Visit note: steering servo for a 1/10 radio-controlled truck

The truck's builder needs a standard-size servo to turn the front wheels. Our customer, who makes hobby servos, would build 100,000 a year. Their gear shop cuts no gears finer than module 0.3. Assembly is by hand, with no fitting or shimming of single units.

**Fit**
- The truck's mounting plate has a 42 × 21 mm opening and four 4 mm screws on 49.5 × 10 mm. The chassis floor is 28 mm below the mounting face.
- The shaft stands on the centre line, 10.2 mm from the middle of the screw pattern. Its tip is 18 to 19 mm above the mounting face. The lead leaves below the plate at the shaft's end.
- The horn has a 25-tooth socket for a 5.8 mm spline, 4 mm deep, and an M3 screw.
- The receiver takes a JR-type plug, gives 7.2 V and sends pulses of 500 to 2500 µs.

**Work**
- 15 kg·cm (1.47 N·m) at stall on 7.2 V, drawing no more than 18 W. The link sits at 20 mm on the horn, so the shaft also sees 74 N sideways.
- Hold 0.5 N·m steadily in 40 °C air.
- 60° in 0.18 s or less, unloaded.
- At least 80° to each side of neutral, and never past 105°, whatever the signal does.
- No more than 1° of free play at the horn.

**Surroundings**
- Dust, mud and splashes, but no immersion. No formal rating is asked for.
- The lead gets tugged; allow 20 N.

**Mass and money**
- 58 g.
- Factory cost of 7 dollars or less. This is a price-driven market, and the builder has cheaper offers on the table.

The designer's answer:

**Ratio before anything else**

The plate fixes the outside. A body 40.8 × 20.1 mm drops through the opening, and everything has to live inside it. I start with the motor, because its size decides what is left for the gears.

An upright can beside the output may be about 15.4 mm across, since the moulded walls leave 15.8 mm at the mouth. A brushed iron-core motor of 15.4 × 18 mm gives 8.3 mN·m at stall on 7.2 V and 2.5 A, and runs free at 19,700 rpm. A coreless motor would start faster, but it costs more and the price aim rules it out.

I allow 4% loss in lead and bridge and 78% efficiency in a greased train. Then 1.47 / (0.0083 × 0.96 × 0.78) asks for at least 237:1. The speed of 60° in 0.18 s is 55.6 rpm, which allows at most 354:1. I aim between the two.

Three meshes would save a gear. But with the last one at 2.7:1, the other two need 9.4:1 each even at the lower limit. That is 9 teeth to 84, a 25 mm wheel at module 0.3, in a case 20 mm wide. So it is four meshes: 9:52 and 11:50 at module 0.3, 9:37 at 0.4 and 10:27 at 0.6, or 292:1 in all. Stall torque becomes 0.0083 × 0.96 × 292 × 0.78 = 1.8 N·m, and that is the load I give the bearings and the stops.

**Three gears on two pins**

Gears 1 and 3 run on a middle pin, 11.2 mm from the output. Gear 2 stands directly over the motor, 9.15 mm further on. A third pin beyond it has no room, since wheel 2 already comes within 0.4 mm of the end wall.

The price of this layout is a tower on the gear deck. It holds the second pin above the motor pinion and is open on one side, so that wheel 1 can drop past it and reach that pinion. Wheel 2 is hat-shaped and stands over the tower. The opening leaves the tower's bush gripped round only about two thirds of its circumference.

The last mesh carries 1470 / 8.1 = 181 N at the rating. Pinion 3 and wheel 3 are case-hardened 16MnCr5, and so are pinions 1 and 2. Wheel 3 is only 2.2 mm wide. I estimate 1650 MPa on its flanks at the rating, which even hardened steel takes only for short stalls, so its life is to be tested. Wheel 1 carries little and turns fast, so it is 7075 aluminium, 0.8 mm thick. Wheel 2 is of the same alloy, since in brass it would weigh 1.7 g more; I estimate 750 MPa on its flanks at the rating. The motor pinion is free-cutting brass.

Each of these three wheels is broached to the tooth form of its pinion and pressed on a shortened stub of those teeth. It drives by form, and the hob can run straight through every pinion.

The middle pin is a bought 2 mm hardened dowel. I estimate 640 MPa in bending at the rating; a 1.5 mm pin would see 2.4 times that. The second pin is 1.5 mm. Each is pressed into a flanged brass bush below and slips into another in the cover.

**The output**

The output gear is one piece of 7075 aluminium: spline, two journals, wheel, stop lug and sensor tang. In brass it would weigh 7.6 g more. At this volume a cold-headed blank saves metal. It is headed soft and then hardened to T6, which may add to the cost. Turning, hobbing and milling follow. The wheel is 5 mm wide, with a ring sunk in its upper face to take out mass. I estimate 210 MPa at the tooth roots and 950 MPa on the flanks at the rating, where the alloy yields at about 500 MPa in plain tension. The roots take a single stall, but steering reverses their load and the alloy's fatigue strength is only about 160 MPa, so their life has to be worked out. The spline takes a stall too: if only a third of its teeth carried, they would bear 525 / (25 / 3 × 0.2 × 3.9) = 81 MPa. The flanks will yield at stall, as line contact does from about 1.7 × 500 = 850 MPa. That stays open: they need a harder material or more width.

Plain bushes would be cheaper than ball bearings. But 0.05 mm of wear that opens the last mesh adds 2 × 0.05 × tan 20° / 8.1, about 0.26° of play, out of the 1° allowed. I use a 6 × 12 × 3 bearing above and a 5 × 11 × 3 below, 15.2 mm apart.

At 1.8 N·m a link square to the 20 mm horn pulls with 90 N, 7.7 mm above the upper bearing's middle. That puts 90 × 22.9 / 15.2 = 136 N on it. The tooth load adds up to 124 N, so the worst sum is 260 N against a static 295 N. The lower bearing sees at most 158 N of 282 N. A link at 10 mm would be another matter: at 1.47 N·m the upper bearing sees up to 275 N while the horn stays on the gears' side, but about 320 N when it points away from them. The instructions have to exclude it and give 20 mm as the shortest arm for the link.

**Knowing the angle, and stopping**

A magnet and sensor chip would not wear, but they cost more than a carbon potentiometer, so the potentiometer sits under the output. An acetal key on its shaft grips the output's tang with two sprung prongs, so the sensor adds no lost motion. The tang is 0.5 mm off centre and enters one way only. Lug and tang are milled in one set-up, which ties the sensor to the stops without fitting by hand.

The controller commands 90° each way, and the lug meets the deck's stops at 95°. At full stall the lug presses with about 280 N on roughly 1 × 3.2 mm of nylon, near 90 MPa. That is high, so the stops are a last defence and not a working limit.

**A case of three mouldings**

An aluminium middle would carry the motor's heat away. It would also weigh about twice as much as glass-filled nylon for the same volume and cost more, so the price and mass aims choose PA6-GF30 for all three pieces.

The mounting ears belong to the top cover, together with the upper bearing, so the upper bearing's load, the larger one, reaches the plate without crossing a seam. The deck and both lower pin seats are in one moulding, with the motor located by its 5 mm boss. Crush ribs hold the bearings, and eight crush pads centre the top cover. Walls are drafted, mostly by 0.5°, and the seats open upward or downward for straight core pins.

A silicone gasket, squeezed from 1.05 to 0.8 mm, lies in each seam. A 6 × 1 O-ring seals the shaft, shut in by the upper bearing. The three-wire lead has a soft strain relief moulded on. It hooks behind the bottom cover's wall and the middle case's spigot, so a tug should stop before the solder.

**Putting it together**

1. The middle pin and lower bearing go into the deck from above. The motor with its pinion, then the potentiometer with its key at neutral, go in from below.
2. Gear 1, the second pin, gear 2, the output and gear 3 drop in from above. The train is greased, and the top cover follows with its seal.
3. The board goes in from below with the lead already soldered on. It is screwed to two posts and soldered to motor and potentiometer.
4. The bottom cover closes the case, and four 2 × 32 screws clamp all three pieces.

After those four screws the output and gears 2 and 3 lift out for service. Gear 1 is caught under the tower's bush, which has to be drawn first. Changing the motor means unsoldering the board.

**Against the brief**

- Fit: met. The body is 40.8 × 20.1 mm in an opening of 42 × 21 and reaches 27 of the 28 mm below the mounting face; the holes are 4.5 mm on 49.5 × 10. The shaft is at 10.2 mm, its tip 18.6 mm above the face, and the lead leaves at that end. The strain relief's soft nose stands 5.7 mm beyond the body, so that end goes through the opening first, tilted, and the nose may have to bend.
- Horn and plug: met, with 25 teeth on 5.8 mm, an M3 thread and a JR-type plug. The tip stands 4.3 mm above the case's boss. The spline's grooves are 3.9 mm long, so a 4 mm socket may stop 0.1 mm short, and it clears the case either way.
- Pulse control: to be tested with the firmware.
- Stall torque: met by calculation when cold, 1.8 N·m against 1.47, for the 2 s before the controller cuts back. At 85 °C copper resists a quarter more and leaves 1.8 / 1.25 = 1.44 N·m, so the ratio must rise slightly. Power is 7.2 × 2.5 × 0.96 = 17.3 W, too near 18 on an assumed loss, so the controller must cap the current. The side load is met at 260 of 295 N. The life of wheels 2 and 3 and of the output gear's roots, flanks and spline at the full steering torque is to be tested, once the flanks are changed.
- Holding 0.5 N·m: to be tested. It takes 2.5 × 0.96 × 0.5 / 1.8 = 0.67 A, or 1.3 W in a winding shut in plastic. The controller is meant to cut back to 0.7 A after 2 s of stall and switch off from 85 °C. In 40 °C air the can must settle below that, or shed heat better.
- Speed: 0.15 s at the motor's free speed; start-up and the train's drag add to that, so it is to be tested.
- Travel: 80° is met, since the lug runs free to 95° each way. Never passing 105° isn't shown: if the controller fails, the nylon stops must hold. Their load in a driven impact is to be worked out and their strength tested, and they may need a larger face.
- Free play: about 0.9° by the sum of the sizes, to be tested.
- Dust, splashes and the 20 N tug: to be tested.
- Mass: missed by about 1 g. I estimate 59 g against 58, and a wider or harder output wheel may add to that; the wide last stage and the ball bearings are where it went. The modelled pieces come to 55.3 g, the lead's 0.9 m of wire to about 2.4 g, and the board's parts, solder and grease to about 1 g. Brass would add 1.34 cm³ × (8.5 − 2.8) g/cm³ = 7.6 g in the output gear and 1.7 g in wheel 2. The last gram is 0.7 cm³ of nylon. Where the middle case can be cored that far without weakening its seats and stops has to be worked out, and the model doesn't have it. A finished servo must then be weighed.
- Gear cutting and assembly: met but for the spline. No gear is finer than module 0.3, and no unit is shimmed. The horn's spline has a finer pitch, π × 5.6 / 25 = 0.7 mm or module 0.22, and needs a hob of its own. The customer must say whether the shop can cut it; if not, it must be cut elsewhere.
- Cost: not costed; the parts must be priced at 100,000 a year against the 7 dollars. The nylon case, brushed motor, carbon potentiometer and headed output blank serve it.

design.py (build123d, millimetres) builds the pieces and their assembly, and ends with product, the parts list, where each made piece names the folder of its shop programs. Its other words: bodies: what moves as one, the first standing still; joins: how the copies of a body hold; joints: a tree, each at 0 in the pose drawn; flexible: thin and springy; couples: gears, screws, belts and cables; cables: drawn only; order: each copy with the way it comes from, and how far; show: about six seconds of the product at work; part_of: the larger machine; yearly: how many are made in a year; spec: the ratings, loads, sizes and flows of such a product; drives: what moves each axis; tools: tool points with their payload. Part 1 of 2:

FILE: design.py
"""Standard-size 15 kg cm RC servo: a can motor, four spur meshes and a potentiometer in a three-part case.

Sizes stand in the servo's own frame: X along the case away from the lead, Z up the output shaft, the base at Z = 0."""
import math

from build123d import *


# Case
LENGTH, WIDTH = 40.8, 20.1  # at the lower seam, where the case is largest
CORNER_R, EDGE_R = 1.3, 0.5
DRAFT, BOSS_DRAFT = 0.5, 1
LOWER_SEAM, UPPER_SEAM, TOP = 10, 27, 40
SEAM_BREAK = 0.1
SLOPE_X, SLOPE_R, SLOPE_FOOT = -13.8, 3, 36.5  # the slope at the lead's end
FALL_X, FALL_R, SHOULDER = -3.5, 70, 36.8  # the flanks curve away to the motor's end
RIDGE_W, RIDGE_END, RIDGE_FOOT, RIDGE_LEAN = 17.8, 16.6, 18.5, 0.15
PANEL_X, PANEL_H, BAY_X, BAY_D, BEAD_W, BEAD_H = 3.8, 0.25, 3.3, 5.4, 0.7, 0.15
GROOVE_W, GROOVE_DEPTH = 1, 0.2  # along the panel's edge and round its bay
DIMPLE_X, DIMPLE_D, DIMPLE_DEPTH, PIP_D = 6.2, 1.8, 0.35, 0.6
BOSS_TOP, BOSS_TOP_D, BOSS_FOOT_D, BOSS_BLEND = 41.3, 12, 17.6, 0.8
# Ears: the standard servo mount, four holes on 49.5 x 10
EAR_SPAN, EAR_W, EAR_T, EAR_R = 55.5, 18.6, 3, 1.8
MOUNT_X, MOUNT_Y, MOUNT_D, MOUNT_SLOT = 49.5, 10, 4.5, 2.5
RIB_T, RIB_H, RIB_TIP_X, RIB_TIP_H = 1.2, 1.8, 26.5, 0.3
# Case screws
SCREW_X, SCREW_Y, SCREW_D, SCREW_L = 18.2, 7.85, 2, 32
NOTCH_R, NOTCH_DEPTH = 2.1, 1.6
SCREW_HOLE, PILOT_D, PILOT_DEPTH = 2.2, 1.6, 8
# Spigots and seals of the two seams
SPIGOT_L, SPIGOT_W, SPIGOT_CUT, SPIGOT_R, SPIGOT_T, SPIGOT_PLAY = 38.1, 17.5, 5.05, 3, 0.85, 0.1
LOWER_SPIGOT_H, UPPER_SPIGOT_H, SPIGOT_GAP = 1.2, 0.9, 5  # the upper one is broken beside wheel 1
PAD_W, SIDE_PAD_X = 3.5, (-4.4, 5.6)  # eight crush pads in the top cover take up the upper spigot's play
SEAL_W, SEAL_H = 0.55, 1.05  # squeezed by 24%, and 14 to 33% over the mouldings' tolerance
SEAL_GROOVE_W, SEAL_GROOVE_H, SEAL_STEP_H = 0.75, 0.6, 0.2  # it lies in a groove of the middle case, against a step of each cover
WALL, ROOF, BASE_T = 1.3, 1.6, 1
LEAD_IN = 0.3
# Fits on the diameter: a pilot's play, crush ribs in plastic, a g5 journal, a pin pressed in its bush, and a pin's slip and running fits
PILOT_PLAY, CRUSH, JOURNAL_PLAY, PIN_GRIP, PIN_PLAY, GEAR_PLAY = 0.05, 0.08, 0.007, 0.01, 0.01, 0.02

# Axes
OUTPUT_X = -10.2
LAST_CENTRES, FIRST_CENTRES = 11.2, 9.15
MIDDLE_X = OUTPUT_X + LAST_CENTRES
MOTOR_X = MIDDLE_X + FIRST_CENTRES
TRAVEL, STOP_ANGLE = 90, 95  # to each side of neutral

# Meshes from the motor to the output (module, pinion, wheel, centres), 292 : 1 in all
MESH_1 = (0.3, 9, 52, FIRST_CENTRES)
MESH_2 = (0.3, 11, 50, FIRST_CENTRES)
MESH_3 = (0.4, 9, 37, FIRST_CENTRES)
MESH_4 = (0.6, 10, 27, LAST_CENTRES)
PRESSURE_ANGLE, SHIFT = 20, 0.4  # the pinions are shifted out, and each wheel in as far as its centres ask
BACKLASH = 0.015  # off each pinion and the output wheel; with the play of bores and bearings the output is free by 0.9 degrees
WHEEL_BACKLASH = {MESH_1: 0.04, MESH_2: 0.04, MESH_3: 0.03}  # off wheels 1 to 3, as room for their moulded centres
TOOTH_BREAK, TOPPING = 0.1, 0.05  # the pinions' tips are turned down by that part of the module, for a land

# Gear deck
FLOOR, DECK_T, GEAR_ROOM = 24.2, 2.1, 0.25
MOTOR_Z = FLOOR - DECK_T
TOWER_D, TOWER_TOP, PINION_HOLE = 6.6, 27.8, 4  # the tower is open toward wheel 1, which drops straight past it
CRADLE_T, CRADLE_FOOT, CRADLE_END = 1.3, 13, 2.6
STOP_T, STOP_INNER = 3, 5.6  # the lower bearing passes between the stops

# Gear pins, each pressed in its lower bush and a slip fit in the cover's
# At 1.47 N m the middle pin bends with 640 MPa and bears on its bushes with 45 MPa at most.
MIDDLE_PIN_D, MIDDLE_PIN_L, SECOND_PIN_D, SECOND_PIN_L, PIN_RECESS = 2, 16, 1.5, 12, 0.3
BUSH_D, BUSH_L, BUSH_FLANGE_D, BUSH_FLANGE_T, BUSH_GRIP, BUSH_BOSS_D = 4.4, 2.3, 5, 0.3, 0.04, 7
DECK_BUSH_Z, TOWER_BUSH_Z = FLOOR + BUSH_FLANGE_T - BUSH_L, TOWER_TOP + BUSH_FLANGE_T - BUSH_L

# Gear stack: underside and height of each piece as it rests on its bush
# At 1.47 N m the flanks of the hardened wheel 3 bear 1650 MPa, and 960 MPa at the lasting load.
END_PLAY, STACK_TOP = 0.2, 36
COVER_BUSH_Z = STACK_TOP + END_PLAY
MOTOR_PINION_Z, MOTOR_PINION_L, MOTOR_PINION_BORE = 23.3, 2.2, 1.48
PINION_1_Z, PINION_1_L, SEAT_1_D = DECK_BUSH_Z + BUSH_L, 3.6, 3.7
WHEEL_1_Z, WHEEL_1_T = 24.6, 0.8
PINION_2_Z, SEAT_2_D = TOWER_BUSH_Z + BUSH_L, 4.2
WHEEL_2_Z, WHEEL_2_T = 26, 1.5
HAT_D, HAT_BORE, HAT_HOLLOW, HAT_H, HAT_HUB_D, HAT_HUB_H = 9.6, 7.6, 2.3, 3.4, 6.4, 5
PINION_3_Z, SEAT_3_D = PINION_1_Z + PINION_1_L, 6.6
WHEEL_3_Z, WHEEL_3_T = 33.7, 2.2
SEAT_GRIP = 0.02  # each wheel is pressed on the shortened teeth of its pinion, at tips and flanks
SEAT_1_PILOT, SEAT_2_PILOT, SEAT_3_PILOT = 3.1, 3.3, 5.4

# Two ball bearings (bore, outside, outside of the inner ring), pressed against their shoulders in ribbed seats
# With 15 kg at 10 mm on the spline's tip the lower takes 165 N of its static 282, and the upper 130 to 275 N of 295, but about 320 N when the horn points away from the gears, so 20 mm is the shortest arm.
UPPER_BEARING, LOWER_BEARING, BEARING_W = (6, 12, 7.7), (5, 11, 6.9), 3
UPPER_BEARING_Z, LOWER_BEARING_Z, END_FLOAT = 36.4, FLOOR - BEARING_W, 0.15
SEAT_WALL, RING_LAND, RING_RELIEF_H = 1.1, 0.9, 0.15
SEAT_RIBS, FLUTE_W, FLUTE_DEPTH = 12, 1.4, 0.08
# Shaft seal, shut in its gland by the upper bearing and squeezed by 10%
SHAFT_SEAL_CORD, GLAND_D, GLAND_TOP, SHAFT_HOLE = 1, 7.78, 40.7, 6.3

# Output gear: at 1.47 N m its teeth carry 181 N, with 210 MPa at the root's notch, less than half the yield of 7075-T6
OUTPUT_Z, OUTPUT_T, UPPER_HUB_D, LOWER_HUB_D = 28.2, 5, 6.8, 6
RIM_D, WEB_T, RECESS_DRAFT = 11.4, 2, 3  # a ring is sunk in the wheel's upper face
TIP = 45.6
SPLINE_TEETH, SPLINE_D, SPLINE_ROOT_D, SPLINE_L, SPLINE_LAND = 25, 5.8, 5.4, 3.9, 0.12  # 25T servo spline
RUN_OUT, SEAL_CONE_L = 0.7, 0.4  # the grooves run out on a plain length and a cone, which leads the seal up to the journal
HORN_THREAD, HORN_PITCH, HORN_THREAD_L, HORN_DRILL_L, HORN_SINK_D = 3, 0.5, 6, 7.5, 3.6  # M3 horn screw
LUG_R, LUG_W, LUG_H, LUG_FILLET = 7, 2.4, 3.5, 2.5  # under the wheel, it meets the deck's stops
TANG_Z, TANG_L, TANG_T, TANG_OFFSET = 19, 2, 1.8, 0.5  # off centre, so that it enters the drive key one way only
# Drive key: pressed on the potentiometer's shaft, its two prongs spring on the tang with 4 N each
KEY_Z, KEY_D, KEY_H, KEY_SOCKET, KEY_WALL = 14.2, 6.2, 2.8, 2, 1
PRONG_L, PRONG_W, PRONG_T, PRONG_BEAD_Z, PRONG_BEAD_H, PRONG_GRIP = 3.8, 3.2, 0.9, 3.1, 0.15, 0.08

# Motor
MOTOR_D, MOTOR_L, MOTOR_BOSS_D, MOTOR_BOSS_H, MOTOR_SHAFT_D = 15.4, 18, 5, 1, 1.5
MOTOR_SCREW_Y, MOTOR_SCREW_D, MOTOR_SCREW_L, MOTOR_SCREW_HOLE, MOTOR_THREAD_L = 5, 1.6, 4, 1.8, 2.8
MOTOR_TAG_Y, MOTOR_TAG_W, MOTOR_TAG_T, MOTOR_TAG_L = 5.8, 1.3, 0.3, 2
ARMATURE_D, ARMATURE_L, ARMATURE_DROP, COMMUTATOR_D, COMMUTATOR_L = 10, 9.5, 3.8, 3, 2.5
# Potentiometer, whose three legs reach through the board
POT_Z, POT_D, POT_H, POT_FLANGE_T, POT_BUSH_D, POT_BUSH_H, POT_SHAFT_D, POT_FLAT = 13, 10, 4.5, 0.8, 7, 1, 3, 2.4
POT_SCREW_OFFSET, POT_LEG_PITCH, POT_LEG_Y, POT_LEG_W, POT_LEG_T, POT_LEG_L = 4.8, 2, 6, 0.7, 0.3, 6.4
# Tapping screws of potentiometer and board
SMALL_SCREW_D, SMALL_SCREW_L, SMALL_SCREW_HOLE, SMALL_PILOT_D, SMALL_PILOT_DEPTH, SMALL_BOSS_D = 1.7, 6, 1.9, 1.35, 5.8, 3.4
# Board, screwed on two posts and lying against four legs
BOARD_Z, BOARD_T, BOARD_GAP, BOARD_SCREW_X, BOARD_SCREW_Y, LEG_W, LEG_T = 3, 0.8, 0.3, -1, 6.2, 2, 1.1  # the legs' ribs stay clear of the motor's can
LEAD_PAD_X, LEAD_PAD_PITCH, LEAD_PAD_HOLE = -11.5, 2, 0.9
POT_PAD_HOLE, MOTOR_PAD_HOLE = 1, 1.5

# Strain relief, moulded over the lead: widths and heights
LEAD_Z, WIRE_D, RIBBON_WEB = 7.7, 1.25, 0.5
FLANGE_W, FLANGE_H, FLANGE_T = 7.4, 4.2, 1.3
NOSE_ROOT, NOSE_TIP, NOSE_L = (6.2, 3.3), (5.4, 2.7), 4.4
NECK_WIDTH, NECK_FOOT, NECK_SQUEEZE = 5.6, 6.3, 0.15
COLLAR_T, COLLAR_SIDE, COLLAR_DROP, HOOK_W = 2.2, 1.5, 1.2, 4.4  # it hooks behind the cover's wall and the case's spigot
# JR-type servo plug, 2.54 pitch
PLUG_L, PLUG_W, PLUG_T, PLUG_PITCH, PLUG_GRIP_L, PLUG_NOSE_W, PLUG_KEY = 14.1, 8.1, 2.7, 2.54, 5.4, 7.6, 0.6
WINDOW_X, WINDOW_L, TONGUE_W, CAVITY, MOUTH, MOUTH_T = 4, 2.1, 1.5, 1.8, 0.9, 0.7

BASE = (Align.CENTER, Align.CENTER, Align.MIN)
HANG = (Align.CENTER, Align.CENTER, Align.MAX)
UP, DOWN = (0, 0, 1), (0, 0, -1)
FLIP = Rot(180, 0, 0)
CORNERS = [(sx * SCREW_X, sy * SCREW_Y) for sx in (-1, 1) for sy in (-1, 1)]
MOTOR_SCREWS = [(MOTOR_X, side * MOTOR_SCREW_Y) for side in (-1, 1)]
POT_SCREWS = [(OUTPUT_X + POT_SCREW_OFFSET, side * POT_SCREW_OFFSET) for side in (-1, 1)]
BOARD_SCREWS = [(BOARD_SCREW_X, side * BOARD_SCREW_Y) for side in (-1, 1)]
LEAD_PADS = [(LEAD_PAD_X, k * LEAD_PAD_PITCH) for k in (-1, 0, 1)]  # signal, plus, ground
POT_PADS = [(OUTPUT_X + k * POT_LEG_PITCH, POT_LEG_Y) for k in (-1, 0, 1)]
MOTOR_PADS = [(MOTOR_X, side * MOTOR_TAG_Y) for side in (-1, 1)]


def level(z):
    return Plane.XY.offset(z)


def polar(r, degrees):
    return r * math.cos(math.radians(degrees)), r * math.sin(math.radians(degrees))


def lean(height, draft=DRAFT):
    """How far a drafted wall moves over that height."""
    return abs(height) * math.tan(math.radians(draft))


def drafted(outline, height, angle=DRAFT):
    """A level outline extruded up (or down, if height is negative), its walls leaning in by the angle."""
    way = UP if height > 0 else DOWN
    with BuildPart() as prism:
        extrude(outline, abs(height), dir=way)
        walls = [face for face in prism.faces() if face.bounding_box().size.Z > abs(height) / 2]
        draft(walls, Plane(outline.face().center(), z_dir=way), angle)
    return prism.part


def case_outline(z):
    """The outside of the case at height z."""
    less = lean(z - LOWER_SEAM)
    with BuildSketch(level(z)) as outline:
        RectangleRounded(LENGTH - 2 * less, WIDTH - 2 * less, CORNER_R - less)
    return outline.sketch


def spigot_outline(z, grow=0):
    """The eight-sided line that spigots, seals and rooms follow inside the four screws."""
    with BuildSketch(level(z)) as outline:
        Rectangle(SPIGOT_L + 2 * grow, SPIGOT_W + 2 * grow)
        chamfer(outline.vertices(), SPIGOT_CUT + (2 - math.sqrt(2)) * grow)
        fillet(outline.vertices(), SPIGOT_R + grow)
    return outline.sketch


def corner_places(grow):
    """The middles of that line's four slanted sides, each with its X along the side."""
    inward = SPIGOT_CUT / 2 - grow / math.sqrt(2)
    return [Location((sx * (SPIGOT_L / 2 - inward), sy * (SPIGOT_W / 2 - inward)), -45 * sx * sy) for sx in (-1, 1) for sy in (-1, 1)]


def involute(angle):
    return math.tan(angle) - angle


def tip_d(module, teeth, shift):
    return module * (teeth + 2 + 2 * shift)


def pinion_of(mesh):
    return mesh[0], mesh[1], SHIFT


def wheel_of(mesh):
    module, pinion_teeth, teeth, centres = mesh
    pressure, half_sum = math.radians(PRESSURE_ANGLE), (pinion_teeth + teeth) / 2
    working = math.acos(module * half_sum * math.cos(pressure) / centres)
    return module, teeth, round((involute(working) - involute(pressure)) * half_sum / math.tan(pressure) - SHIFT, 3)


def backlash_of(*gear):
    return {wheel_of(mesh): backlash for mesh, backlash in WHEEL_BACKLASH.items()}.get(gear, BACKLASH)


def half_tooth(module, teeth, shift, r):
    """Half the angle that an involute tooth fills at radius r."""
    pressure = math.radians(PRESSURE_ANGLE)
    pitch_r = module * teeth / 2
    roll = math.acos(min(1, pitch_r * math.cos(pressure) / r))
    thickness = module * (math.pi / 2 + 2 * shift * math.tan(pressure)) - backlash_of(module, teeth, shift)
    return math.degrees(thickness / (2 * pitch_r) + involute(pressure) - involute(roll))


def toothed(pitch_line, teeth):
    """The face inside the line of one pitch, patterned all round."""
    with BuildSketch() as outline:
        make_face([edge.rotate(Axis.Z, k * 360 / teeth) for k in range(teeth) for edge in pitch_line.edges()])
    return outline.sketch


def gear_outline(module, teeth, shift):
    """Involute teeth with round roots, the first one on +X."""
    tip = tip_d(module, teeth, shift) / 2
    root = tip - 2.25 * module
    foot = max(module * teeth / 2 * math.cos(math.radians(PRESSURE_ANGLE)), root + 0.4 * module)
    heights = (0, 0.15, 0.4, 0.7, 1) if shift == SHIFT else (0, 0.5, 1)  # a pinion's flank takes two arcs
    flank = [(r, half_tooth(module, teeth, shift, r)) for r in (foot + part * (tip - foot) for part in heights)]
    rising, falling = ([polar(r, side * half) for r, half in flank] for side in (-1, 1))
    with BuildLine() as tooth:
        for n in range(0, len(flank) - 1, 2):
            ThreePointArc(*rising[n:n + 3])
            ThreePointArc(*falling[n:n + 3])
        ThreePointArc(rising[-1], (tip, 0), falling[-1])
        ThreePointArc(falling[0], polar(root, 180 / teeth), polar(foot, 360 / teeth - flank[0][1]))
    return toothed(tooth, teeth)


def seat_points(mesh, seat_d, pilot_d):
    """The broached hole of a wheel: one groove for each shortened tooth of its pinion."""
    gear = pinion_of(mesh)
    outer, inner = (seat_d - SEAT_GRIP) / 2, pilot_d / 2
    flank = [(r, half_tooth(*gear, r) - math.degrees(SEAT_GRIP / 4 / r)) for r in (inner, (inner + outer) / 2, outer)]
    groove = [(r, -half) for r, half in flank] + [(outer, 0)] + flank[::-1]
    return [polar(r, k * 360 / mesh[1] + angle) for k in range(mesh[1]) for r, angle in groove]


def spline_outline():
    """The output's teeth with their round grooves, the first groove on +X."""
    middle, land = 180 / SPLINE_TEETH, math.degrees(SPLINE_LAND / SPLINE_D)
    with BuildLine() as tooth:
        groove = ThreePointArc(polar(SPLINE_D / 2, land - middle), (SPLINE_ROOT_D / 2, 0), polar(SPLINE_D / 2, middle - land))
        Line(groove @ 1, polar(SPLINE_D / 2, middle + land))
    return toothed(tooth, SPLINE_TEETH)


def turned(*points):
    """The half section (radius, height) of a round piece."""
    with BuildSketch(Plane.XZ) as half:
        with BuildLine():
            Polyline(*points, close=True)
        make_face()
    return half.sketch


def side_view(*points):
    """A profile (X, Z) in the servo's middle plane."""
    return turned(*points)


def seat(d, depth, lead=LEAD_IN):
    """The room of a round seat with its lead-in, from Z = 0 upward."""
    with BuildPart() as room:
        revolve(turned((0, 0), (d / 2 + lead / 2, 0), (d / 2, lead), (d / 2, depth), (0, depth)), Axis.Z)
    return room.part


def bearing_seat(bearing):
    """The room of a bearing, from Z = 0 upward: flutes leave crush ribs round it, and the shoulder touches its outer ring only."""
    outside = bearing[1]
    with BuildPart() as room:
        add(seat(outside - CRUSH, BEARING_W, 2 * LEAD_IN))
        with PolarLocations(outside / 2 + FLUTE_DEPTH, SEAT_RIBS):
            Box(RING_LAND, FLUTE_W, BEARING_W, align=(Align.MAX, Align.CENTER, Align.MIN))
        Cylinder(outside / 2 - RING_LAND, BEARING_W + RING_RELIEF_H, align=BASE)
    return room.part


def panel_outline(z, grow=0):
    """The panel on the raised deck, with its round bay."""
    with BuildSketch(level(z)) as outline:
        with Locations(((PANEL_X + RIDGE_END) / 2 - 0.05, 0)):
            RectangleRounded(RIDGE_END - PANEL_X - 0.1 + 2 * grow, RIDGE_W - 0.2 + 2 * grow, EDGE_R)
        with Locations((BAY_X, 0)):
            Circle(BAY_D / 2 + grow)
    return outline.sketch


def cover_ridge():
    """The raised deck between the top cover's falling flanks, with its panel."""
    start = OUTPUT_X
    with BuildPart() as ridge:
        for z, end, width in ((SHOULDER - 0.2, RIDGE_FOOT, RIDGE_W + 2 * RIDGE_LEAN), (TOP, RIDGE_END, RIDGE_W)):
            with BuildSketch(level(z)), Locations(((start + end) / 2, 0)):
                Rectangle(end - start, width)
        loft(ruled=True)
        fillet([e for e in ridge.edges().filter_by_position(Axis.X, RIDGE_END + 0.1, RIDGE_FOOT - 0.1)], EDGE_R)
        extrude(panel_outline(TOP), PANEL_H, dir=UP, taper=20)
        with BuildSketch(level(TOP + PANEL_H)), Locations((RIDGE_END - 0.3 - BEAD_W / 2, 0)):
            SlotOverall(RIDGE_W - 0.8, BEAD_W, rotation=90)
        extrude(amount=BEAD_H, taper=20)
    return ridge.part


def panel_groove():
    """The shallow groove that borders the panel toward the shaft."""
    with BuildPart() as groove:
        extrude(panel_outline(TOP, GROOVE_W) - panel_outline(TOP, -0.01), GROOVE_DEPTH, dir=DOWN)
        split(bisect_by=Plane.YZ.offset(PANEL_X), keep=Keep.BOTTOM)
    return groove.part


def cover_boss():
    """The cone round the output shaft."""
    with BuildPart() as boss:
        with Locations((OUTPUT_X, 0, SLOPE_FOOT)):
            Cone(BOSS_FOOT_D / 2, BOSS_TOP_D / 2, BOSS_TOP - SLOPE_FOOT, align=BASE)
        fillet(boss.edges().sort_by(Axis.Z)[-1], 2 * EDGE_R)
    return boss.part


def cover_ears():
    """Both mounting ears, each with two open holes and a rib."""
    with BuildPart() as ears:
        with BuildSketch(level(UPPER_SEAM)):
            RectangleRounded(EAR_SPAN, EAR_W, EAR_R)
        extrude(amount=EAR_T, taper=BOSS_DRAFT)
        with Locations(level(UPPER_SEAM)), GridLocations(MOUNT_X, MOUNT_Y, 2, 2):
            Cylinder(MOUNT_D / 2, EAR_T, align=BASE, mode=Mode.SUBTRACT)
        fillet(ears.edges().group_by(Axis.Z)[-1], LEAD_IN)
        with Locations(level(UPPER_SEAM)), GridLocations(EAR_SPAN, MOUNT_Y, 2, 2):
            Box(EAR_SPAN - MOUNT_X, MOUNT_SLOT, EAR_T, align=BASE, mode=Mode.SUBTRACT)
        face, root = UPPER_SEAM + EAR_T, SPIGOT_L / 2 + 1
        for side in (-1, 1):
            rib = side_view((side * root, face), (side * RIB_TIP_X, face), (side * (RIB_TIP_X - 0.2), face + RIB_TIP_H), (side * root, face + RIB_H))
            extrude(rib, RIB_T / 2, both=True)
    return ears.part


def cover_room():
    """The gear chamber inside the top cover, round its crush pads and bosses."""
    end, pad_middle = LENGTH / 2, (WALL - CRUSH) / 2
    with BuildSketch(level(UPPER_SEAM)) as mouth:
        add(spigot_outline(0, SPIGOT_PLAY))
        with Locations(*corner_places(pad_middle), *[(x, side * (SPIGOT_W / 2 + pad_middle)) for x in SIDE_PAD_X for side in (-1, 1)]):
            Rectangle(PAD_W, WALL, mode=Mode.SUBTRACT)
    with BuildPart() as room:
        add(drafted(mouth.sketch, TOP - UPPER_SEAM))
        under = [(-end, SLOPE_FOOT), (SLOPE_X, TOP), (FALL_X, TOP), (end, SHOULDER)]
        extrude(side_view((-end, UPPER_SEAM), *[(x, z - ROOF) for x, z in under], (end, UPPER_SEAM)), WIDTH, both=True, mode=Mode.INTERSECT)
        with BuildSketch(level(SHOULDER - 2 * ROOF)), Locations(((OUTPUT_X + RIDGE_END - WALL) / 2, 0)):
            RectangleRounded(RIDGE_END - WALL - OUTPUT_X, RIDGE_W - 2 * WALL + 0.4, SPIGOT_R)
        extrude(amount=TOP + ROOF - SHOULDER, taper=BOSS_DRAFT)
        # bosses for the bearing and the pin bushes, tied by a rib
        with Locations((OUTPUT_X, 0, UPPER_BEARING_Z)):
            Cylinder(UPPER_BEARING[1] / 2 + WALL, TOP - UPPER_BEARING_Z, align=BASE, mode=Mode.SUBTRACT)
        with BuildSketch(level(COVER_BUSH_Z + BUSH_FLANGE_T)):
            with Locations((MIDDLE_X, 0), (MOTOR_X, 0)):
                Circle(BUSH_BOSS_D / 2)
            with Locations(((OUTPUT_X + MOTOR_X) / 2, 0)):
                Rectangle(MOTOR_X - OUTPUT_X, WALL)
        extrude(amount=BUSH_L, mode=Mode.SUBTRACT)
    return room.part


def make_top_cover():
    end = LENGTH / 2
    with BuildPart() as cover:
        add(drafted(case_outline(UPPER_SEAM), TOP - UPPER_SEAM + 1))
        with BuildSketch(Plane.XZ) as roof:
            with BuildLine():
                Polyline((-end, UPPER_SEAM), (-end, SLOPE_FOOT), (SLOPE_X, TOP), (FALL_X, TOP), (end, SHOULDER), (end, UPPER_SEAM), close=True)
            make_face()
            for x, radius in ((SLOPE_X, SLOPE_R), (FALL_X, FALL_R)):
                fillet(roof.vertices().filter_by_position(Axis.X, x - 1, x + 1), radius)
        extrude(amount=WIDTH, both=True, mode=Mode.INTERSECT)
        rim = [e for e in cover.edges() if e.bounding_box().min.Z > SLOPE_FOOT - 1 and (abs(e.center().Y) > 1 or abs(e.center().X) > end - 1)]
        fillet(rim, EDGE_R)
        add(cover_ridge())
        add(cover_boss())
        cone = cover.faces().filter_by(GeomType.CONE).sort_by(SortBy.AREA)[-1]
        fillet(cone.edges().filter_by_position(Axis.Z, SLOPE_FOOT, TOP + 0.01), BOSS_BLEND)
        add(cover_ears())
        add(panel_groove(), mode=Mode.SUBTRACT)
        with Locations((DIMPLE_X, 0, TOP + PANEL_H - DIMPLE_DEPTH)):
            Cone(DIMPLE_D / 3, DIMPLE_D / 2, DIMPLE_DEPTH, align=BASE, mode=Mode.SUBTRACT)
            Cone(PIP_D / 2, PIP_D / 3, DIMPLE_DEPTH / 2, align=BASE)
        add(cover_room(), mode=Mode.SUBTRACT)
        extrude(spigot_outline(UPPER_SEAM, SEAL_GROOVE_W), SEAL_STEP_H, dir=UP, mode=Mode.SUBTRACT)
        # bearing seat, gland of the shaft seal, shaft hole
        gland_foot = UPPER_BEARING_Z + BEARING_W + RING_RELIEF_H
        with Locations((OUTPUT_X, 0, UPPER_BEARING_Z)):
            add(bearing_seat(UPPER_BEARING), mode=Mode.SUBTRACT)
            Cylinder(SHAFT_HOLE / 2, BOSS_TOP - UPPER_BEARING_Z, align=BASE, mode=Mode.SUBTRACT)
        with Locations((OUTPUT_X, 0, gland_foot)):
            add(seat(GLAND_D, GLAND_TOP - gland_foot), mode=Mode.SUBTRACT)
        with Locations(*[(x, 0, COVER_BUSH_Z + BUSH_FLANGE_T) for x in (MIDDLE_X, MOTOR_X)]):
            add(seat(BUSH_D - BUSH_GRIP, BUSH_L), mode=Mode.SUBTRACT)
        with Locations(*[(x, y, UPPER_SEAM) for x, y in CORNERS]):
            add(seat(PILOT_D, PILOT_DEPTH), mode=Mode.SUBTRACT)
    return cover.part


def case_room():
    """The room under the gear deck, round the motor's cradle and the bosses of bearing and potentiometer."""
    mouth = LOWER_SEAM - LOWER_SPIGOT_H
    with BuildPart() as room:
        add(drafted(spigot_outline(mouth, -SPIGOT_T), MOTOR_Z - mouth))
        fillet(room.edges().group_by(Axis.Z)[-1], EDGE_R)
        inner, height = MOTOR_D / 2 + SPIGOT_PLAY, MOTOR_Z - CRADLE_FOOT
        with BuildPart(mode=Mode.SUBTRACT), Locations((MOTOR_X, 0, CRADLE_FOOT)):
            Cone(inner + CRADLE_T, inner + CRADLE_T + lean(height), height, align=BASE)
            Cone(inner + lean(height), inner, height, align=BASE, mode=Mode.SUBTRACT)
            with Locations((-CRADLE_END, 0, 0)):
                Wedge(WIDTH, height, 2 * WIDTH, lean(height), 0, WIDTH, 2 * WIDTH, rotation=(90, 0, 0), align=(Align.MIN, Align.MIN, Align.CENTER), mode=Mode.SUBTRACT)
        with Locations((OUTPUT_X, 0, MOTOR_Z)):
            Cylinder(LOWER_BEARING[1] / 2 + SEAT_WALL, MOTOR_Z - LOWER_BEARING_Z + WALL, align=HANG, mode=Mode.SUBTRACT)
        with BuildSketch(level(POT_Z)) as boss:
            with Locations((OUTPUT_X, 0)):
                Circle(POT_BUSH_D / 2 + SEAT_WALL)
            for x, y in POT_SCREWS:
                SlotCenterPoint(((OUTPUT_X + x) / 2, y / 2), (x, y), SMALL_BOSS_D)
        add(drafted(boss.sketch, MOTOR_Z - POT_Z, -DRAFT), mode=Mode.SUBTRACT)
    return room.part


def gear_well():
    """The room over the gear deck, round the stops and the tower."""
    depth = UPPER_SEAM + UPPER_SPIGOT_H - FLOOR
    with BuildPart() as well:
        add(drafted(spigot_outline(FLOOR, -SPIGOT_T), depth, -DRAFT))
        # stops for the output gear's lug, each square to the lug's flank
        with BuildSketch(level(FLOOR)):
            for side in (-1, 1):
                with Locations(Location((OUTPUT_X, 0), 180 + side * STOP_ANGLE)), Locations(((STOP_INNER + WIDTH) / 2, side * (LUG_W + STOP_T) / 2)):
                    RectangleRounded(WIDTH - STOP_INNER, STOP_T, LEAD_IN)
        extrude(amount=depth, taper=DRAFT, mode=Mode.SUBTRACT)
        # room for wheel 2; the tower of its pin; room for wheel 1, which opens the tower's side
        sweep_1, sweep_2 = (tip_d(*wheel_of(mesh)) / 2 + GEAR_ROOM for mesh in (MESH_1, MESH_2))
        with Locations((MOTOR_X, 0, FLOOR)):
            Cone(sweep_2, sweep_2 + lean(depth), depth, align=BASE)
            Cone(TOWER_D / 2, TOWER_D / 2 - lean(depth), TOWER_TOP - FLOOR, align=BASE, mode=Mode.SUBTRACT)
        with Locations((MIDDLE_X, 0, FLOOR)):
            Cone(sweep_1, sweep_1 + lean(depth), depth, align=BASE)
    return well.part


def board_supports():
    """Four ribs in the corners that run on as legs, and two posts for the board's screws."""
    foot, mouth = BOARD_Z + BOARD_T, LOWER_SEAM - LOWER_SPIGOT_H
    with BuildPart() as supports:
        with BuildSketch(level(MOTOR_Z)), Locations(*corner_places(-LEG_T / 2)):
            Rectangle(LEG_W + 2 * lean(MOTOR_Z - foot), LEG_T)
        extrude(amount=foot - MOTOR_Z, taper=DRAFT)
        with Locations(*[(x, y, foot) for x, y in BOARD_SCREWS]):
            Cone(SMALL_BOSS_D / 2, SMALL_BOSS_D / 2 + lean(MOTOR_Z - foot), MOTOR_Z - foot, align=BASE)
        # webs from the posts to the walls
        with BuildSketch(level(MOTOR_Z)), Locations(*[(x, y + math.copysign(SMALL_BOSS_D / 3, y)) for x, y in BOARD_SCREWS]):
            Rectangle(SMALL_BOSS_D, 2 * SMALL_BOSS_D / 3)
        extrude(amount=mouth - MOTOR_Z, taper=DRAFT)
    return supports.part


def make_middle_case():
    with BuildPart() as case:
        add(drafted(case_outline(LOWER_SEAM), UPPER_SEAM - LOWER_SEAM))
        chamfer(case.edges().group_by(Axis.Z)[-1], SEAM_BREAK)
        extrude(spigot_outline(LOWER_SEAM), LOWER_SPIGOT_H, dir=DOWN)
        extrude(spigot_outline(UPPER_SEAM), UPPER_SPIGOT_H, dir=UP)
        chamfer(case.edges().group_by(Axis.Z)[0] + case.edges().group_by(Axis.Z)[-1], LEAD_IN, LEAD_IN / 3)
        for z in (LOWER_SEAM, UPPER_SEAM - SEAL_GROOVE_H):
            extrude(spigot_outline(z, SEAL_GROOVE_W) - spigot_outline(z), SEAL_GROOVE_H, dir=UP, mode=Mode.SUBTRACT)
        add(gear_well(), mode=Mode.SUBTRACT)
        with Locations((MIDDLE_X, 0, UPPER_SEAM - SEAM_BREAK)):
            Box(SPIGOT_GAP, SPIGOT_W + SEAL_GROOVE_W, 2 * UPPER_SPIGOT_H, align=BASE, mode=Mode.SUBTRACT)
        add(case_room(), mode=Mode.SUBTRACT)
        add(board_supports())
        # seats from above
        with Locations(Pos(OUTPUT_X, 0, FLOOR) * FLIP):
            add(bearing_seat(LOWER_BEARING), mode=Mode.SUBTRACT)
        for x, top, foot in ((MIDDLE_X, FLOOR, MOTOR_Z), (MOTOR_X, TOWER_TOP, FLOOR)):
            with Locations(Pos(x, 0, top) * FLIP):
                add(seat(BUSH_D - BUSH_GRIP, top - foot), mode=Mode.SUBTRACT)
        # seats from below, and the ways of the motor's pinion and the drive key
        with Locations((MOTOR_X, 0, MOTOR_Z)):
            add(seat(MOTOR_BOSS_D + PILOT_PLAY, MOTOR_BOSS_H + 0.1), mode=Mode.SUBTRACT)
            Cylinder(PINION_HOLE / 2, DECK_T, align=BASE, mode=Mode.SUBTRACT)
        with Locations((OUTPUT_X, 0, POT_Z)):
            add(seat(POT_BUSH_D + PILOT_PLAY, POT_BUSH_H + 0.1), mode=Mode.SUBTRACT)
            height = LOWER_BEARING_Z - POT_Z
            Cone(POT_BUSH_D / 2, POT_BUSH_D / 2 - lean(height), height, align=BASE, mode=Mode.SUBTRACT)
        # screw holes
        with Locations(*[(x, y, POT_Z) for x, y in POT_SCREWS], *[(x, y, BOARD_Z + BOARD_T) for x, y in BOARD_SCREWS]):
            add(seat(SMALL_PILOT_D, SMALL_PILOT_DEPTH), mode=Mode.SUBTRACT)
        with Locations(*[(x, y, MOTOR_Z) for x, y in MOTOR_SCREWS]):
            Cylinder(MOTOR_SCREW_HOLE / 2, DECK_T, align=BASE, mode=Mode.SUBTRACT)
        with Locations(*[(x, y, LOWER_SEAM) for x, y in CORNERS]):
            height = UPPER_SEAM - LOWER_SEAM
            Cone(SCREW_HOLE / 2 + lean(height), SCREW_HOLE / 2, height, align=BASE, mode=Mode.SUBTRACT)
    return case.part


def lead_notch(grow=0):
    """The notch in the bottom cover's end wall that takes the strain relief."""
    with BuildPart() as notch:
        with BuildSketch(Plane.YZ.offset(-LENGTH / 2)), Locations((0, NECK_FOOT - grow)):
            Trapezoid(NECK_WIDTH + 2 * grow, LOWER_SEAM - NECK_FOOT + grow, 90 + 3 * BOSS_DRAFT, align=(Align.CENTER, Align.MIN))
        extrude(amount=(LENGTH - SPIGOT_L) / 2)
    return notch.part


def make_bottom_cover():
    with BuildPart() as cover:
        add(drafted(case_outline(LOWER_SEAM), -LOWER_SEAM))
        fillet(cover.edges().group_by(Axis.Z)[0], EDGE_R)
        chamfer(cover.edges().group_by(Axis.Z)[-1], SEAM_BREAK)
        # corner notches for the screw heads
        with BuildSketch(mode=Mode.PRIVATE) as notch:
            RectangleRounded(4 * NOTCH_R, 4 * NOTCH_R, NOTCH_R)
        with GridLocations(2 * (SCREW_X + NOTCH_R), 2 * (SCREW_Y + NOTCH_R), 2, 2):
            add(drafted(notch.sketch, NOTCH_DEPTH, 2 * BOSS_DRAFT), mode=Mode.SUBTRACT)
        # room for the board, with a wider wall behind each notch
        with BuildPart(mode=Mode.SUBTRACT) as room:
            add(drafted(spigot_outline(LOWER_SEAM, SPIGOT_PLAY), BASE_T - LOWER_SEAM))
            with BuildSketch(level(BASE_T)), Locations(*corner_places(0)):
                Rectangle(2 * SPIGOT_CUT, 2 * WALL)
            extrude(amount=BOARD_Z - BASE_T - BOARD_GAP, taper=BOSS_DRAFT, mode=Mode.SUBTRACT)
            fillet(room.edges().group_by(Axis.Z)[0], EDGE_R)
        add(lead_notch(), mode=Mode.SUBTRACT)
        extrude(spigot_outline(LOWER_SEAM, SEAL_GROOVE_W), SEAL_STEP_H, dir=DOWN, mode=Mode.SUBTRACT)
        with Locations(*[(x, y, NOTCH_DEPTH) for x, y in CORNERS]):
            height = LOWER_SEAM - NOTCH_DEPTH
            Cone(SCREW_HOLE / 2, SCREW_HOLE / 2 + lean(height), height, align=BASE, mode=Mode.SUBTRACT)
    return cover.part


def ribbon(beyond=0):
    """The lead's three wires where the strain relief is moulded over them, and so far beyond each end."""
    with BuildPart() as lead:
        with BuildSketch(Plane.YZ.offset(-SPIGOT_L / 2 + COLLAR_T + beyond)), Locations((0, LEAD_Z)):
            Rectangle(2 * WIRE_D, RIBBON_WEB)
            with GridLocations(WIRE_D, 0, 3, 1):
                Circle(WIRE_D / 2)
        extrude(amount=-((LENGTH - SPIGOT_L) / 2 + COLLAR_T + FLANGE_T + NOSE_L + 2 * beyond))
    return lead.part


def make_strain_relief():
    outside, inside = -LENGTH / 2, -SPIGOT_L / 2 + COLLAR_T
    foot, top = NECK_FOOT - COLLAR_DROP, LOWER_SEAM - LOWER_SPIGOT_H
    with BuildPart() as relief:
        for x, size in ((outside - FLANGE_T, NOSE_ROOT), (outside - FLANGE_T - NOSE_L, NOSE_TIP)):
            with BuildSketch(Plane.YZ.offset(x)), Locations((0, LEAD_Z)):
                RectangleRounded(*size, EDGE_R)
        loft(ruled=True)
        with BuildSketch(Plane.YZ.offset(outside)), Locations((0, LEAD_Z)):
            RectangleRounded(FLANGE_W, FLANGE_H, EDGE_R)
        extrude(amount=-FLANGE_T)
        # neck, collar and the hook behind the spigot
        add(lead_notch(NECK_SQUEEZE))
        extrude(spigot_outline(LOWER_SEAM, SEAL_GROOVE_W), SEAL_STEP_H, dir=DOWN, mode=Mode.SUBTRACT)
        with BuildSketch(level(foot)):
            add(spigot_outline(0, PILOT_PLAY))
            with Locations((inside, 0)):
                Rectangle(2 * COLLAR_T, NECK_WIDTH + 2 * COLLAR_SIDE, align=(Align.MAX, Align.CENTER), mode=Mode.INTERSECT)
        extrude(amount=top - foot)
        with Locations((inside, 0, top)):
            Box(COLLAR_T - SPIGOT_T - SPIGOT_PLAY, HOOK_W, LOWER_SPIGOT_H, align=(Align.MAX, Align.CENTER, Align.MIN))
        chamfer(relief.edges().filter_by(Axis.Y).group_by(Axis.Z)[-1].sort_by(Axis.X)[-2], LEAD_IN)
        add(ribbon(), mode=Mode.SUBTRACT)
    return relief.part


def make_case_seal():
    """A tall, narrow gasket round a spigot."""
    path = spigot_outline(0, SEAL_GROOVE_W / 2).wire()
    with BuildPart() as seal:
        with BuildSketch(Plane(path @ 0, x_dir=UP, z_dir=path % 0)):
            SlotOverall(SEAL_H, SEAL_W)
        sweep(path=path)
    return seal.part


def spline_end_profile():
    """The turned output gear from the spline's tip down to the wheel's underside: (diameter, height)."""
    wheel, journal = tip_d(*wheel_of(MESH_4)), UPPER_BEARING[0] - JOURNAL_PLAY
    tip, shoulder = TIP - OUTPUT_Z, UPPER_BEARING_Z - END_FLOAT - OUTPUT_Z
    cone = tip - SPLINE_L - RUN_OUT
    return [
        (SPLINE_D - 2 * LEAD_IN, tip), (SPLINE_D, tip - LEAD_IN), (SPLINE_D, cone), (journal, cone - SEAL_CONE_L), (journal, shoulder),
        (UPPER_HUB_D, shoulder), (UPPER_HUB_D, OUTPUT_T), (wheel - 2 * TOOTH_BREAK, OUTPUT_T), (wheel, OUTPUT_T - TOOTH_BREAK), (wheel, 0),
    ]


def tang_end_profile():
    """The same from the tang's end up to the wheel's underside."""
    journal, end, shoulder = LOWER_BEARING[0] - JOURNAL_PLAY, TANG_Z - OUTPUT_Z, FLOOR - OUTPUT_Z
    return [
        (journal - 2 * LEAD_IN, end), (journal, end + LEAD_IN), (journal, shoulder), (LOWER_HUB_D, shoulder),
        (LOWER_HUB_D, -LUG_H), (2 * LUG_R, -LUG_H), (2 * LUG_R, 0),
    ]


def recess_profile():
    """The ring in the wheel's upper face, from the hub to the rim: (diameter, height)."""
    slope = 2 * lean(OUTPUT_T - WEB_T, RECESS_DRAFT)
    return [(UPPER_HUB_D, OUTPUT_T), (UPPER_HUB_D, WEB_T + LEAD_IN), (UPPER_HUB_D + 2 * LEAD_IN, WEB_T), (RIM_D - slope - 2 * LEAD_IN, WEB_T), (RIM_D - slope, WEB_T + LEAD_IN), (RIM_D, OUTPUT_T)]


def make_output_gear():
    tip, end = TIP - OUTPUT_Z, TANG_Z - OUTPUT_Z
    with BuildPart() as gear:
        extrude(gear_outline(*wheel_of(MESH_4)), OUTPUT_T, dir=UP)
        Cylinder(UPPER_HUB_D / 2, tip - SPLINE_L, align=BASE)
        Cylinder(LOWER_HUB_D / 2, -end, align=HANG)
        # the spline's grooves end square
        extrude(level(tip) * spline_outline(), SPLINE_L, dir=DOWN)
        # stop lug
        with BuildSketch() as lug:
            Circle(LOWER_HUB_D / 2)
            Rectangle(LUG_R, LUG_W, align=(Align.MAX, Align.CENTER))
            fillet(lug.vertices().group_by(Axis.X)[1], LUG_FILLET)
        extrude(amount=-LUG_H)
        blank = [(d / 2 + 0.001, z) for d, z in spline_end_profile() + tang_end_profile()[::-1]]
        revolve(turned((0, tip), *blank, (0, end)), Axis.Z, mode=Mode.INTERSECT)
        revolve(turned(*[(d / 2, z) for d, z in recess_profile()]), Axis.Z, mode=Mode.SUBTRACT)
        # tang for the drive key
        for side in (-1, 1):
            flank, outside = TANG_OFFSET + side * TANG_T / 2, side * LOWER_HUB_D
            with BuildSketch(Plane.YZ):
                with BuildLine():
                    Polyline((flank - side * LEAD_IN, end), (flank, end + LEAD_IN), (flank, end + TANG_L), (outside, end + TANG_L), (outside, end), close=True)
                make_face()
            extrude(amount=LOWER_HUB_D, both=True, mode=Mode.SUBTRACT)
        # thread for the horn screw
        core, cone = (HORN_THREAD - HORN_PITCH) / 2, (HORN_THREAD - HORN_PITCH) / 2 / math.tan(math.radians(59))
        sink = (HORN_SINK_D - HORN_THREAD) / 2
        hole = [(HORN_SINK_D / 2, 0), (HORN_THREAD / 2, sink), (HORN_THREAD / 2, HORN_THREAD_L), (core, HORN_THREAD_L), (core, HORN_DRILL_L), (0, HORN_DRILL_L + cone), (0, 0)]
        revolve(turned(*[(r, tip - depth) for r, depth in hole]), Axis.Z, mode=Mode.SUBTRACT)
    return gear.part


def flatted(grip=0):
    """The section of the potentiometer's shaft at its flat."""
    with BuildSketch() as section:
        Circle((POT_SHAFT_D - grip) / 2)
        with Locations((0, POT_FLAT - (POT_SHAFT_D + grip) / 2)):
            Rectangle(POT_SHAFT_D, POT_SHAFT_D, align=(Align.CENTER, Align.MIN), mode=Mode.SUBTRACT)
    return section.sketch


def make_drive_key():
    """Turns the potentiometer without play, and gives where its axis is off the output's."""
    inner, bead, ramp = TANG_T / 2 - PRONG_GRIP + PRONG_BEAD_H, TANG_T / 2 - PRONG_GRIP, 2 * PRONG_BEAD_H
    prong = [
        (inner, 0), (inner, PRONG_BEAD_Z - 2 * ramp), (bead, PRONG_BEAD_Z - ramp / 2), (bead, PRONG_BEAD_Z + ramp / 2),
        (inner + PRONG_BEAD_H, PRONG_L), (inner + PRONG_T - lean(PRONG_L), PRONG_L), (inner + PRONG_T, 0),
    ]
    with BuildPart() as key:
        extrude(flatted(-2 * KEY_WALL), KEY_SOCKET, dir=UP)
        with Locations((0, 0, KEY_H)):
            Cylinder(KEY_D / 2, KEY_H - KEY_SOCKET, align=HANG)
        for side in (-1, 1):
            with BuildSketch(Plane.YZ):
                with BuildLine():
                    Polyline(*[(TANG_OFFSET + side * y, KEY_H + z) for y, z in prong], close=True)
                make_face()
            extrude(amount=PRONG_W / 2, both=True)
        extrude(flatted(CRUSH), KEY_SOCKET, dir=UP, mode=Mode.SUBTRACT)
        Cone(POT_SHAFT_D / 2 + LEAD_IN / 2, POT_FLAT - POT_SHAFT_D / 2 - LEAD_IN / 2, LEAD_IN, align=BASE, mode=Mode.SUBTRACT)
    return key.part


def pinion_profile(mesh, length, seat_d=None, seat_l=0):
    """A pinion's blank from its lower end upward: (diameter, height). The wheel's seat is at the lower end."""
    tip, edge = tip_d(*pinion_of(mesh)) - 2 * TOPPING * mesh[0], TOOTH_BREAK
    start = [(seat_d - 2 * edge, 0), (seat_d, 2 * edge), (seat_d, seat_l), (tip, seat_l)] if seat_d else [(tip - 2 * edge, 0), (tip, edge)]
    return start + [(tip, length)]


def pinion(mesh, bore, length, seat_d=None, seat_l=0):
    with BuildPart() as part:
        extrude(gear_outline(*pinion_of(mesh)), length, dir=UP)
        blank = [(d / 2, z) for d, z in pinion_profile(mesh, length, seat_d, seat_l)]
        r, edge = bore / 2, TOOTH_BREAK
        revolve(turned(*blank, (r + edge, length), (r, length - edge), (r, edge), (r + edge, 0)), Axis.Z, mode=Mode.INTERSECT)
    return part.part


# Each pinion: the mesh that it drives, bore, length, diameter and length of its wheel's seat
MOTOR_PINION = (MESH_1, MOTOR_PINION_BORE, MOTOR_PINION_L)
PINION_1 = (MESH_2, MIDDLE_PIN_D + GEAR_PLAY, PINION_1_L, SEAT_1_D, WHEEL_1_Z + WHEEL_1_T - PINION_1_Z)
PINION_2 = (MESH_3, SECOND_PIN_D + GEAR_PLAY, STACK_TOP - PINION_2_Z, SEAT_2_D, WHEEL_2_Z + HAT_HUB_H - PINION_2_Z)
PINION_3 = (MESH_4, MIDDLE_PIN_D + GEAR_PLAY, STACK_TOP - PINION_3_Z, SEAT_3_D, STACK_TOP - WHEEL_3_Z)
# Each wheel's toothed hole
SEAT_1, SEAT_2, SEAT_3 = (MESH_2, SEAT_1_D, SEAT_1_PILOT), (MESH_3, SEAT_2_D, SEAT_2_PILOT), (MESH_4, SEAT_3_D, SEAT_3_PILOT)


def make_motor_pinion():
    return pinion(*MOTOR_PINION)


def make_pinion_1():
    return pinion(*PINION_1)


def make_pinion_2():
    return pinion(*PINION_2)


def make_pinion_3():
    return pinion(*PINION_3)


def flat_wheel(mesh, thickness, hole):
    with BuildPart() as wheel:
        extrude(gear_outline(*wheel_of(mesh)), thickness, dir=UP)
        with BuildSketch():
            Polygon(*seat_points(*hole), align=None)
        extrude(amount=thickness, mode=Mode.SUBTRACT)
    return wheel.part


def make_wheel_1():
    return flat_wheel(MESH_1, WHEEL_1_T, SEAT_1)


def make_wheel_2():
    """Hat-shaped, so that it stands over the tower round the motor pinion."""
    with BuildPart() as wheel:
        extrude(gear_outline(*wheel_of(MESH_2)), WHEEL_2_T, dir=UP)
        Cylinder(HAT_D / 2, HAT_H, align=BASE)
        chamfer(wheel.edges().group_by(Axis.Z)[-1], LEAD_IN)
        Cylinder(HAT_HUB_D / 2, HAT_HUB_H, align=BASE)
        Cylinder(HAT_BORE / 2, HAT_HOLLOW, align=BASE, mode=Mode.SUBTRACT)
        with BuildSketch():
            Polygon(*seat_points(*SEAT_2), align=None)
        extrude(amount=HAT_HUB_H, mode=Mode.SUBTRACT)
    return wheel.part


def make_wheel_3():
    return flat_wheel(MESH_3, WHEEL_3_T, SEAT_3)


def bush_profile():
    """A bush from its leading end to its thrust face: (diameter, height). Its knurl is drawn smooth"""
    shoulder = BUSH_L - BUSH_FLANGE_T
    return [(BUSH_D - LEAD_IN, 0), (BUSH_D, LEAD_IN), (BUSH_D, shoulder), (BUSH_FLANGE_D, shoulder), (BUSH_FLANGE_D, BUSH_L)]


def bush(bore):
    with BuildPart() as part:
        mouth = [(bore / 2 + LEAD_IN / 2, BUSH_L), (bore / 2, BUSH_L - LEAD_IN / 2), (bore / 2, 0)]
        revolve(turned(*[(d / 2, z) for d, z in bush_profile()], *mouth), Axis.Z)
    return part.part


DECK_BUSH_BORE, TOWER_BUSH_BORE = MIDDLE_PIN_D - PIN_GRIP, SECOND_PIN_D - PIN_GRIP
MIDDLE_BUSH_BORE, SECOND_BUSH_BORE = MIDDLE_PIN_D + PIN_PLAY, SECOND_PIN_D + PIN_PLAY


def make_deck_bush():
    return bush(DECK_BUSH_BORE)


def make_tower_bush():
    return bush(TOWER_BUSH_BORE)


def make_middle_cover_bush():
    return bush(MIDDLE_BUSH_BORE)


def make_second_cover_bush():
    return bush(SECOND_BUSH_BORE)

def make_board():
    with BuildPart() as board:
        extrude(spigot_outline(0, -BOARD_GAP), BOARD_T, dir=UP)
        # the board lies with its parts toward the bottom cover, so its Y is the servo's -Y
        for pads, hole in ((LEAD_PADS, LEAD_PAD_HOLE), (POT_PADS, POT_PAD_HOLE), (MOTOR_PADS, MOTOR_PAD_HOLE), (BOARD_SCREWS, SMALL_SCREW_HOLE)):
            with Locations(*[(x, -y, 0) for x, y in pads]):
                Cylinder(hole / 2, BOARD_T, align=BASE, mode=Mode.SUBTRACT)
    return board.part


# Bought parts


def make_motor():
    """Can with its magnets, end cap and tags; the front face is at Z = 0."""
    with BuildPart() as motor:
        Cylinder(MOTOR_D / 2, MOTOR_L, align=HANG)
        fillet(motor.edges().filter_by(GeomType.CIRCLE), EDGE_R)
        Cylinder(MOTOR_BOSS_D / 2, MOTOR_BOSS_H, align=BASE)
        with Locations((0, 0, -MOTOR_L)), GridLocations(0, 2 * MOTOR_TAG_Y, 1, 2):
            Box(MOTOR_TAG_W, MOTOR_TAG_T, MOTOR_TAG_L, align=HANG)
        with Locations((0, 0, MOTOR_BOSS_H)):
            Cylinder(MOTOR_SHAFT_D / 2 + 0.02, MOTOR_L + 0.5, align=HANG, mode=Mode.SUBTRACT)
        with Locations((0, 0, 0.3 - ARMATURE_DROP)):
            Cylinder(ARMATURE_D / 2 + 0.3, ARMATURE_L + COMMUTATOR_L + 0.4, align=HANG, mode=Mode.SUBTRACT)
        with GridLocations(0, 2 * MOTOR_SCREW_Y, 1, 2):
            Cylinder(MOTOR_SCREW_D / 2, MOTOR_THREAD_L, align=HANG, mode=Mode.SUBTRACT)
    return motor.part


def make_motor_rotor():
    """Shaft, wound armature and commutator."""
    with BuildPart() as rotor:
        Cylinder(MOTOR_SHAFT_D / 2, MOTOR_PINION_Z + MOTOR_PINION_L - MOTOR_Z, align=BASE)
        Cylinder(MOTOR_SHAFT_D / 2, MOTOR_L - MOTOR_BOSS_H + 0.45, align=HANG)
        chamfer(rotor.edges().sort_by(Axis.Z)[-1], LEAD_IN / 2)
        with Locations((0, 0, -ARMATURE_DROP)):
            Cylinder(ARMATURE_D / 2, ARMATURE_L, align=HANG)
            Cylinder(COMMUTATOR_D / 2, ARMATURE_L + COMMUTATOR_L, align=HANG)
    return rotor.part


def make_potentiometer():
    """Body, flange with two lugs, bush, and terminal plate with three legs; the flange's face is at Z = 0."""
    lugs = [(x - OUTPUT_X, y) for x, y in POT_SCREWS]
    with BuildPart() as pot:
        Cylinder(POT_D / 2, POT_H, align=HANG)
        with BuildSketch():
            for lug in lugs:
                SlotCenterPoint((lug[0] / 2, lug[1] / 2), lug, SMALL_BOSS_D)
            with Locations(*lugs):
                Circle(SMALL_SCREW_HOLE / 2, mode=Mode.SUBTRACT)
        extrude(amount=-POT_FLANGE_T)
        Cylinder(POT_BUSH_D / 2, POT_BUSH_H, align=BASE)
        with Locations((0, 0, -POT_H)):
            Box(2 * (POT_LEG_PITCH + POT_LEG_W), POT_LEG_Y + POT_LEG_W, POT_FLANGE_T, align=(Align.CENTER, Align.MIN, Align.MIN))
        with Locations((0, POT_LEG_Y, -POT_H)), GridLocations(POT_LEG_PITCH, 0, 3, 1):
            Box(POT_LEG_W, POT_LEG_T, POT_LEG_L, align=HANG)
        with Locations((0, 0, POT_BUSH_H)):
            Cylinder(POT_SHAFT_D / 2 + 0.02, POT_H, align=HANG, mode=Mode.SUBTRACT)
    return pot.part


def make_potentiometer_shaft():
    with BuildPart() as shaft:
        with Locations((0, 0, KEY_Z + KEY_SOCKET - POT_Z)):
            Cylinder(POT_SHAFT_D / 2, KEY_Z + KEY_SOCKET - POT_Z - POT_BUSH_H + POT_H - 0.05, align=HANG)
        chamfer(shaft.edges().sort_by(Axis.Z)[-1], LEAD_IN)
        with Locations((0, POT_FLAT - POT_SHAFT_D / 2, POT_BUSH_H)):
            Box(POT_SHAFT_D, POT_SHAFT_D, POT_H, align=(Align.CENTER, Align.MIN, Align.MIN), mode=Mode.SUBTRACT)
    return shaft.part


def ring(bore, outside):
    with BuildPart() as part:
        Cylinder(outside / 2, BEARING_W, align=BASE)
        Cylinder(bore / 2, BEARING_W, align=BASE, mode=Mode.SUBTRACT)
        chamfer(part.edges().filter_by(GeomType.CIRCLE), 0.1)
    return part.part


def make_inner_ring(bearing):
    return ring(bearing[0], bearing[2])


def make_outer_ring(bearing):
    """With the balls and their cage."""
    return ring(bearing[2] + 0.1, bearing[1])


def make_dowel(d, length):
    with BuildPart() as pin:
        Cylinder(d / 2, length, align=BASE)
        chamfer(pin.edges().filter_by(GeomType.CIRCLE), d / 10)
    return pin.part


def make_screw(d, length, head_d, head_h, point):
    """Pan head with a cross recess; the head bears at Z = 0."""
    with BuildPart() as screw:
        Cylinder(head_d / 2, head_h, align=BASE)
        fillet(screw.edges().sort_by(Axis.Z)[-1], head_h * 0.55)
        revolve(turned((0, 0), (d / 2, 0), (d / 2, point - length), (max(d / 2 - point, d / 10), -length), (0, -length)), Axis.Z)
        for angle in (0, 90):
            with BuildSketch(Plane.XZ.rotated((0, 0, angle))):
                Polygon((-d / 2, head_h), (-d / 6, head_h / 4), (d / 6, head_h / 4), (d / 2, head_h), align=None)
            extrude(amount=d / 9, both=True, mode=Mode.SUBTRACT)
    return screw.part


def make_shaft_seal():
    with BuildPart() as seal:
        Torus((UPPER_BEARING[0] + SHAFT_SEAL_CORD) / 2, SHAFT_SEAL_CORD / 2)
    return seal.part


def make_plug_housing():
    """The mouths are at X = 0, the latch tongues on +Y, and the three ways lie along Z."""
    nose, ways = PLUG_L - PLUG_GRIP_L, [(0, k * PLUG_PITCH) for k in (-1, 0, 1)]
    with BuildPart() as plug:
        with BuildSketch(Plane.YZ) as front:
            Rectangle(PLUG_T, PLUG_NOSE_W)
            chamfer(front.vertices().group_by(Axis.X)[0], PLUG_KEY)
        extrude(amount=nose)
        with BuildSketch(Plane.YZ.offset(nose)):
            RectangleRounded(PLUG_T, PLUG_W, 0.2)
        extrude(amount=PLUG_GRIP_L)
        with BuildSketch(Plane.YZ.offset(MOUTH_T)), Locations(*ways):
            Rectangle(CAVITY - 0.3, CAVITY - 0.3)
        extrude(amount=PLUG_L, mode=Mode.SUBTRACT)
        with BuildSketch(Plane.YZ.offset(nose)), Locations(*ways):
            Rectangle(CAVITY, CAVITY)
        extrude(amount=PLUG_L, mode=Mode.SUBTRACT)
        with BuildSketch(Plane.YZ), Locations(*ways):
            Rectangle(CAVITY - 0.2, CAVITY - 0.2)
        extrude(amount=MOUTH_T, taper=math.degrees(math.atan((CAVITY - 0.2 - MOUTH) / 2 / MOUTH_T)), mode=Mode.SUBTRACT)
        # window and the slits between the three tongues
        with BuildSketch(Plane.XZ.offset(-PLUG_T / 2)):
            with Locations(((WINDOW_X + nose) / 2, 0)):
                Rectangle(nose - WINDOW_X, PLUG_NOSE_W - 0.5)
            with Locations(*[(WINDOW_X + WINDOW_L, z) for _, z in ways]):
                Rectangle(PLUG_GRIP_L, TONGUE_W, align=(Align.MIN, Align.CENTER), mode=Mode.SUBTRACT)
        extrude(amount=(PLUG_T - CAVITY) / 2 + 0.25, mode=Mode.SUBTRACT)
        # each tongue's barb drops behind its contact's box
        with Locations(*[(WINDOW_X + WINDOW_L, PLUG_T / 2, z) for _, z in ways]):
            Box(0.8, PLUG_T / 2 - 0.4, TONGUE_W - 0.4, align=(Align.MIN, Align.MAX, Align.CENTER))
    return plug.part


def make_contact():
    """Socket box for a 0.64 square pin, and crimp barrel; in the housing's frame."""
    box, box_l = CAVITY - 0.34, WINDOW_X + WINDOW_L - MOUTH_T - 0.05
    with BuildPart() as contact:
        with BuildSketch(Plane.YZ.offset(MOUTH_T)):
            Rectangle(box, box)
            Rectangle(box - 0.4, box - 0.4, mode=Mode.SUBTRACT)
        extrude(amount=box_l)
        with Locations((MOUTH_T, -box / 2, 0)):
            Box(PLUG_L - 3, 0.2, box - 0.6, align=(Align.MIN, Align.MIN, Align.CENTER))
        with BuildSketch(Plane.YZ.offset(PLUG_L - PLUG_GRIP_L + 0.5)):
            Circle(box / 2 - 0.02)
            Circle(box / 2 - 0.2, mode=Mode.SUBTRACT)
        extrude(amount=3)
    return contact.part


def meshed(angle, teeth, mate_teeth, toward):
    """The angle at which a gear's teeth fall between those of the gear that stands at `angle`."""
    return toward + 180 + ((toward - angle) * teeth + 180) / mate_teeth


GEAR_3_ANGLE = meshed(0, MESH_4[2], MESH_4[1], 0)
GEAR_2_ANGLE = meshed(GEAR_3_ANGLE, MESH_3[2], MESH_3[1], 0)
GEAR_1_ANGLE = meshed(GEAR_2_ANGLE, MESH_2[2], MESH_2[1], 180)
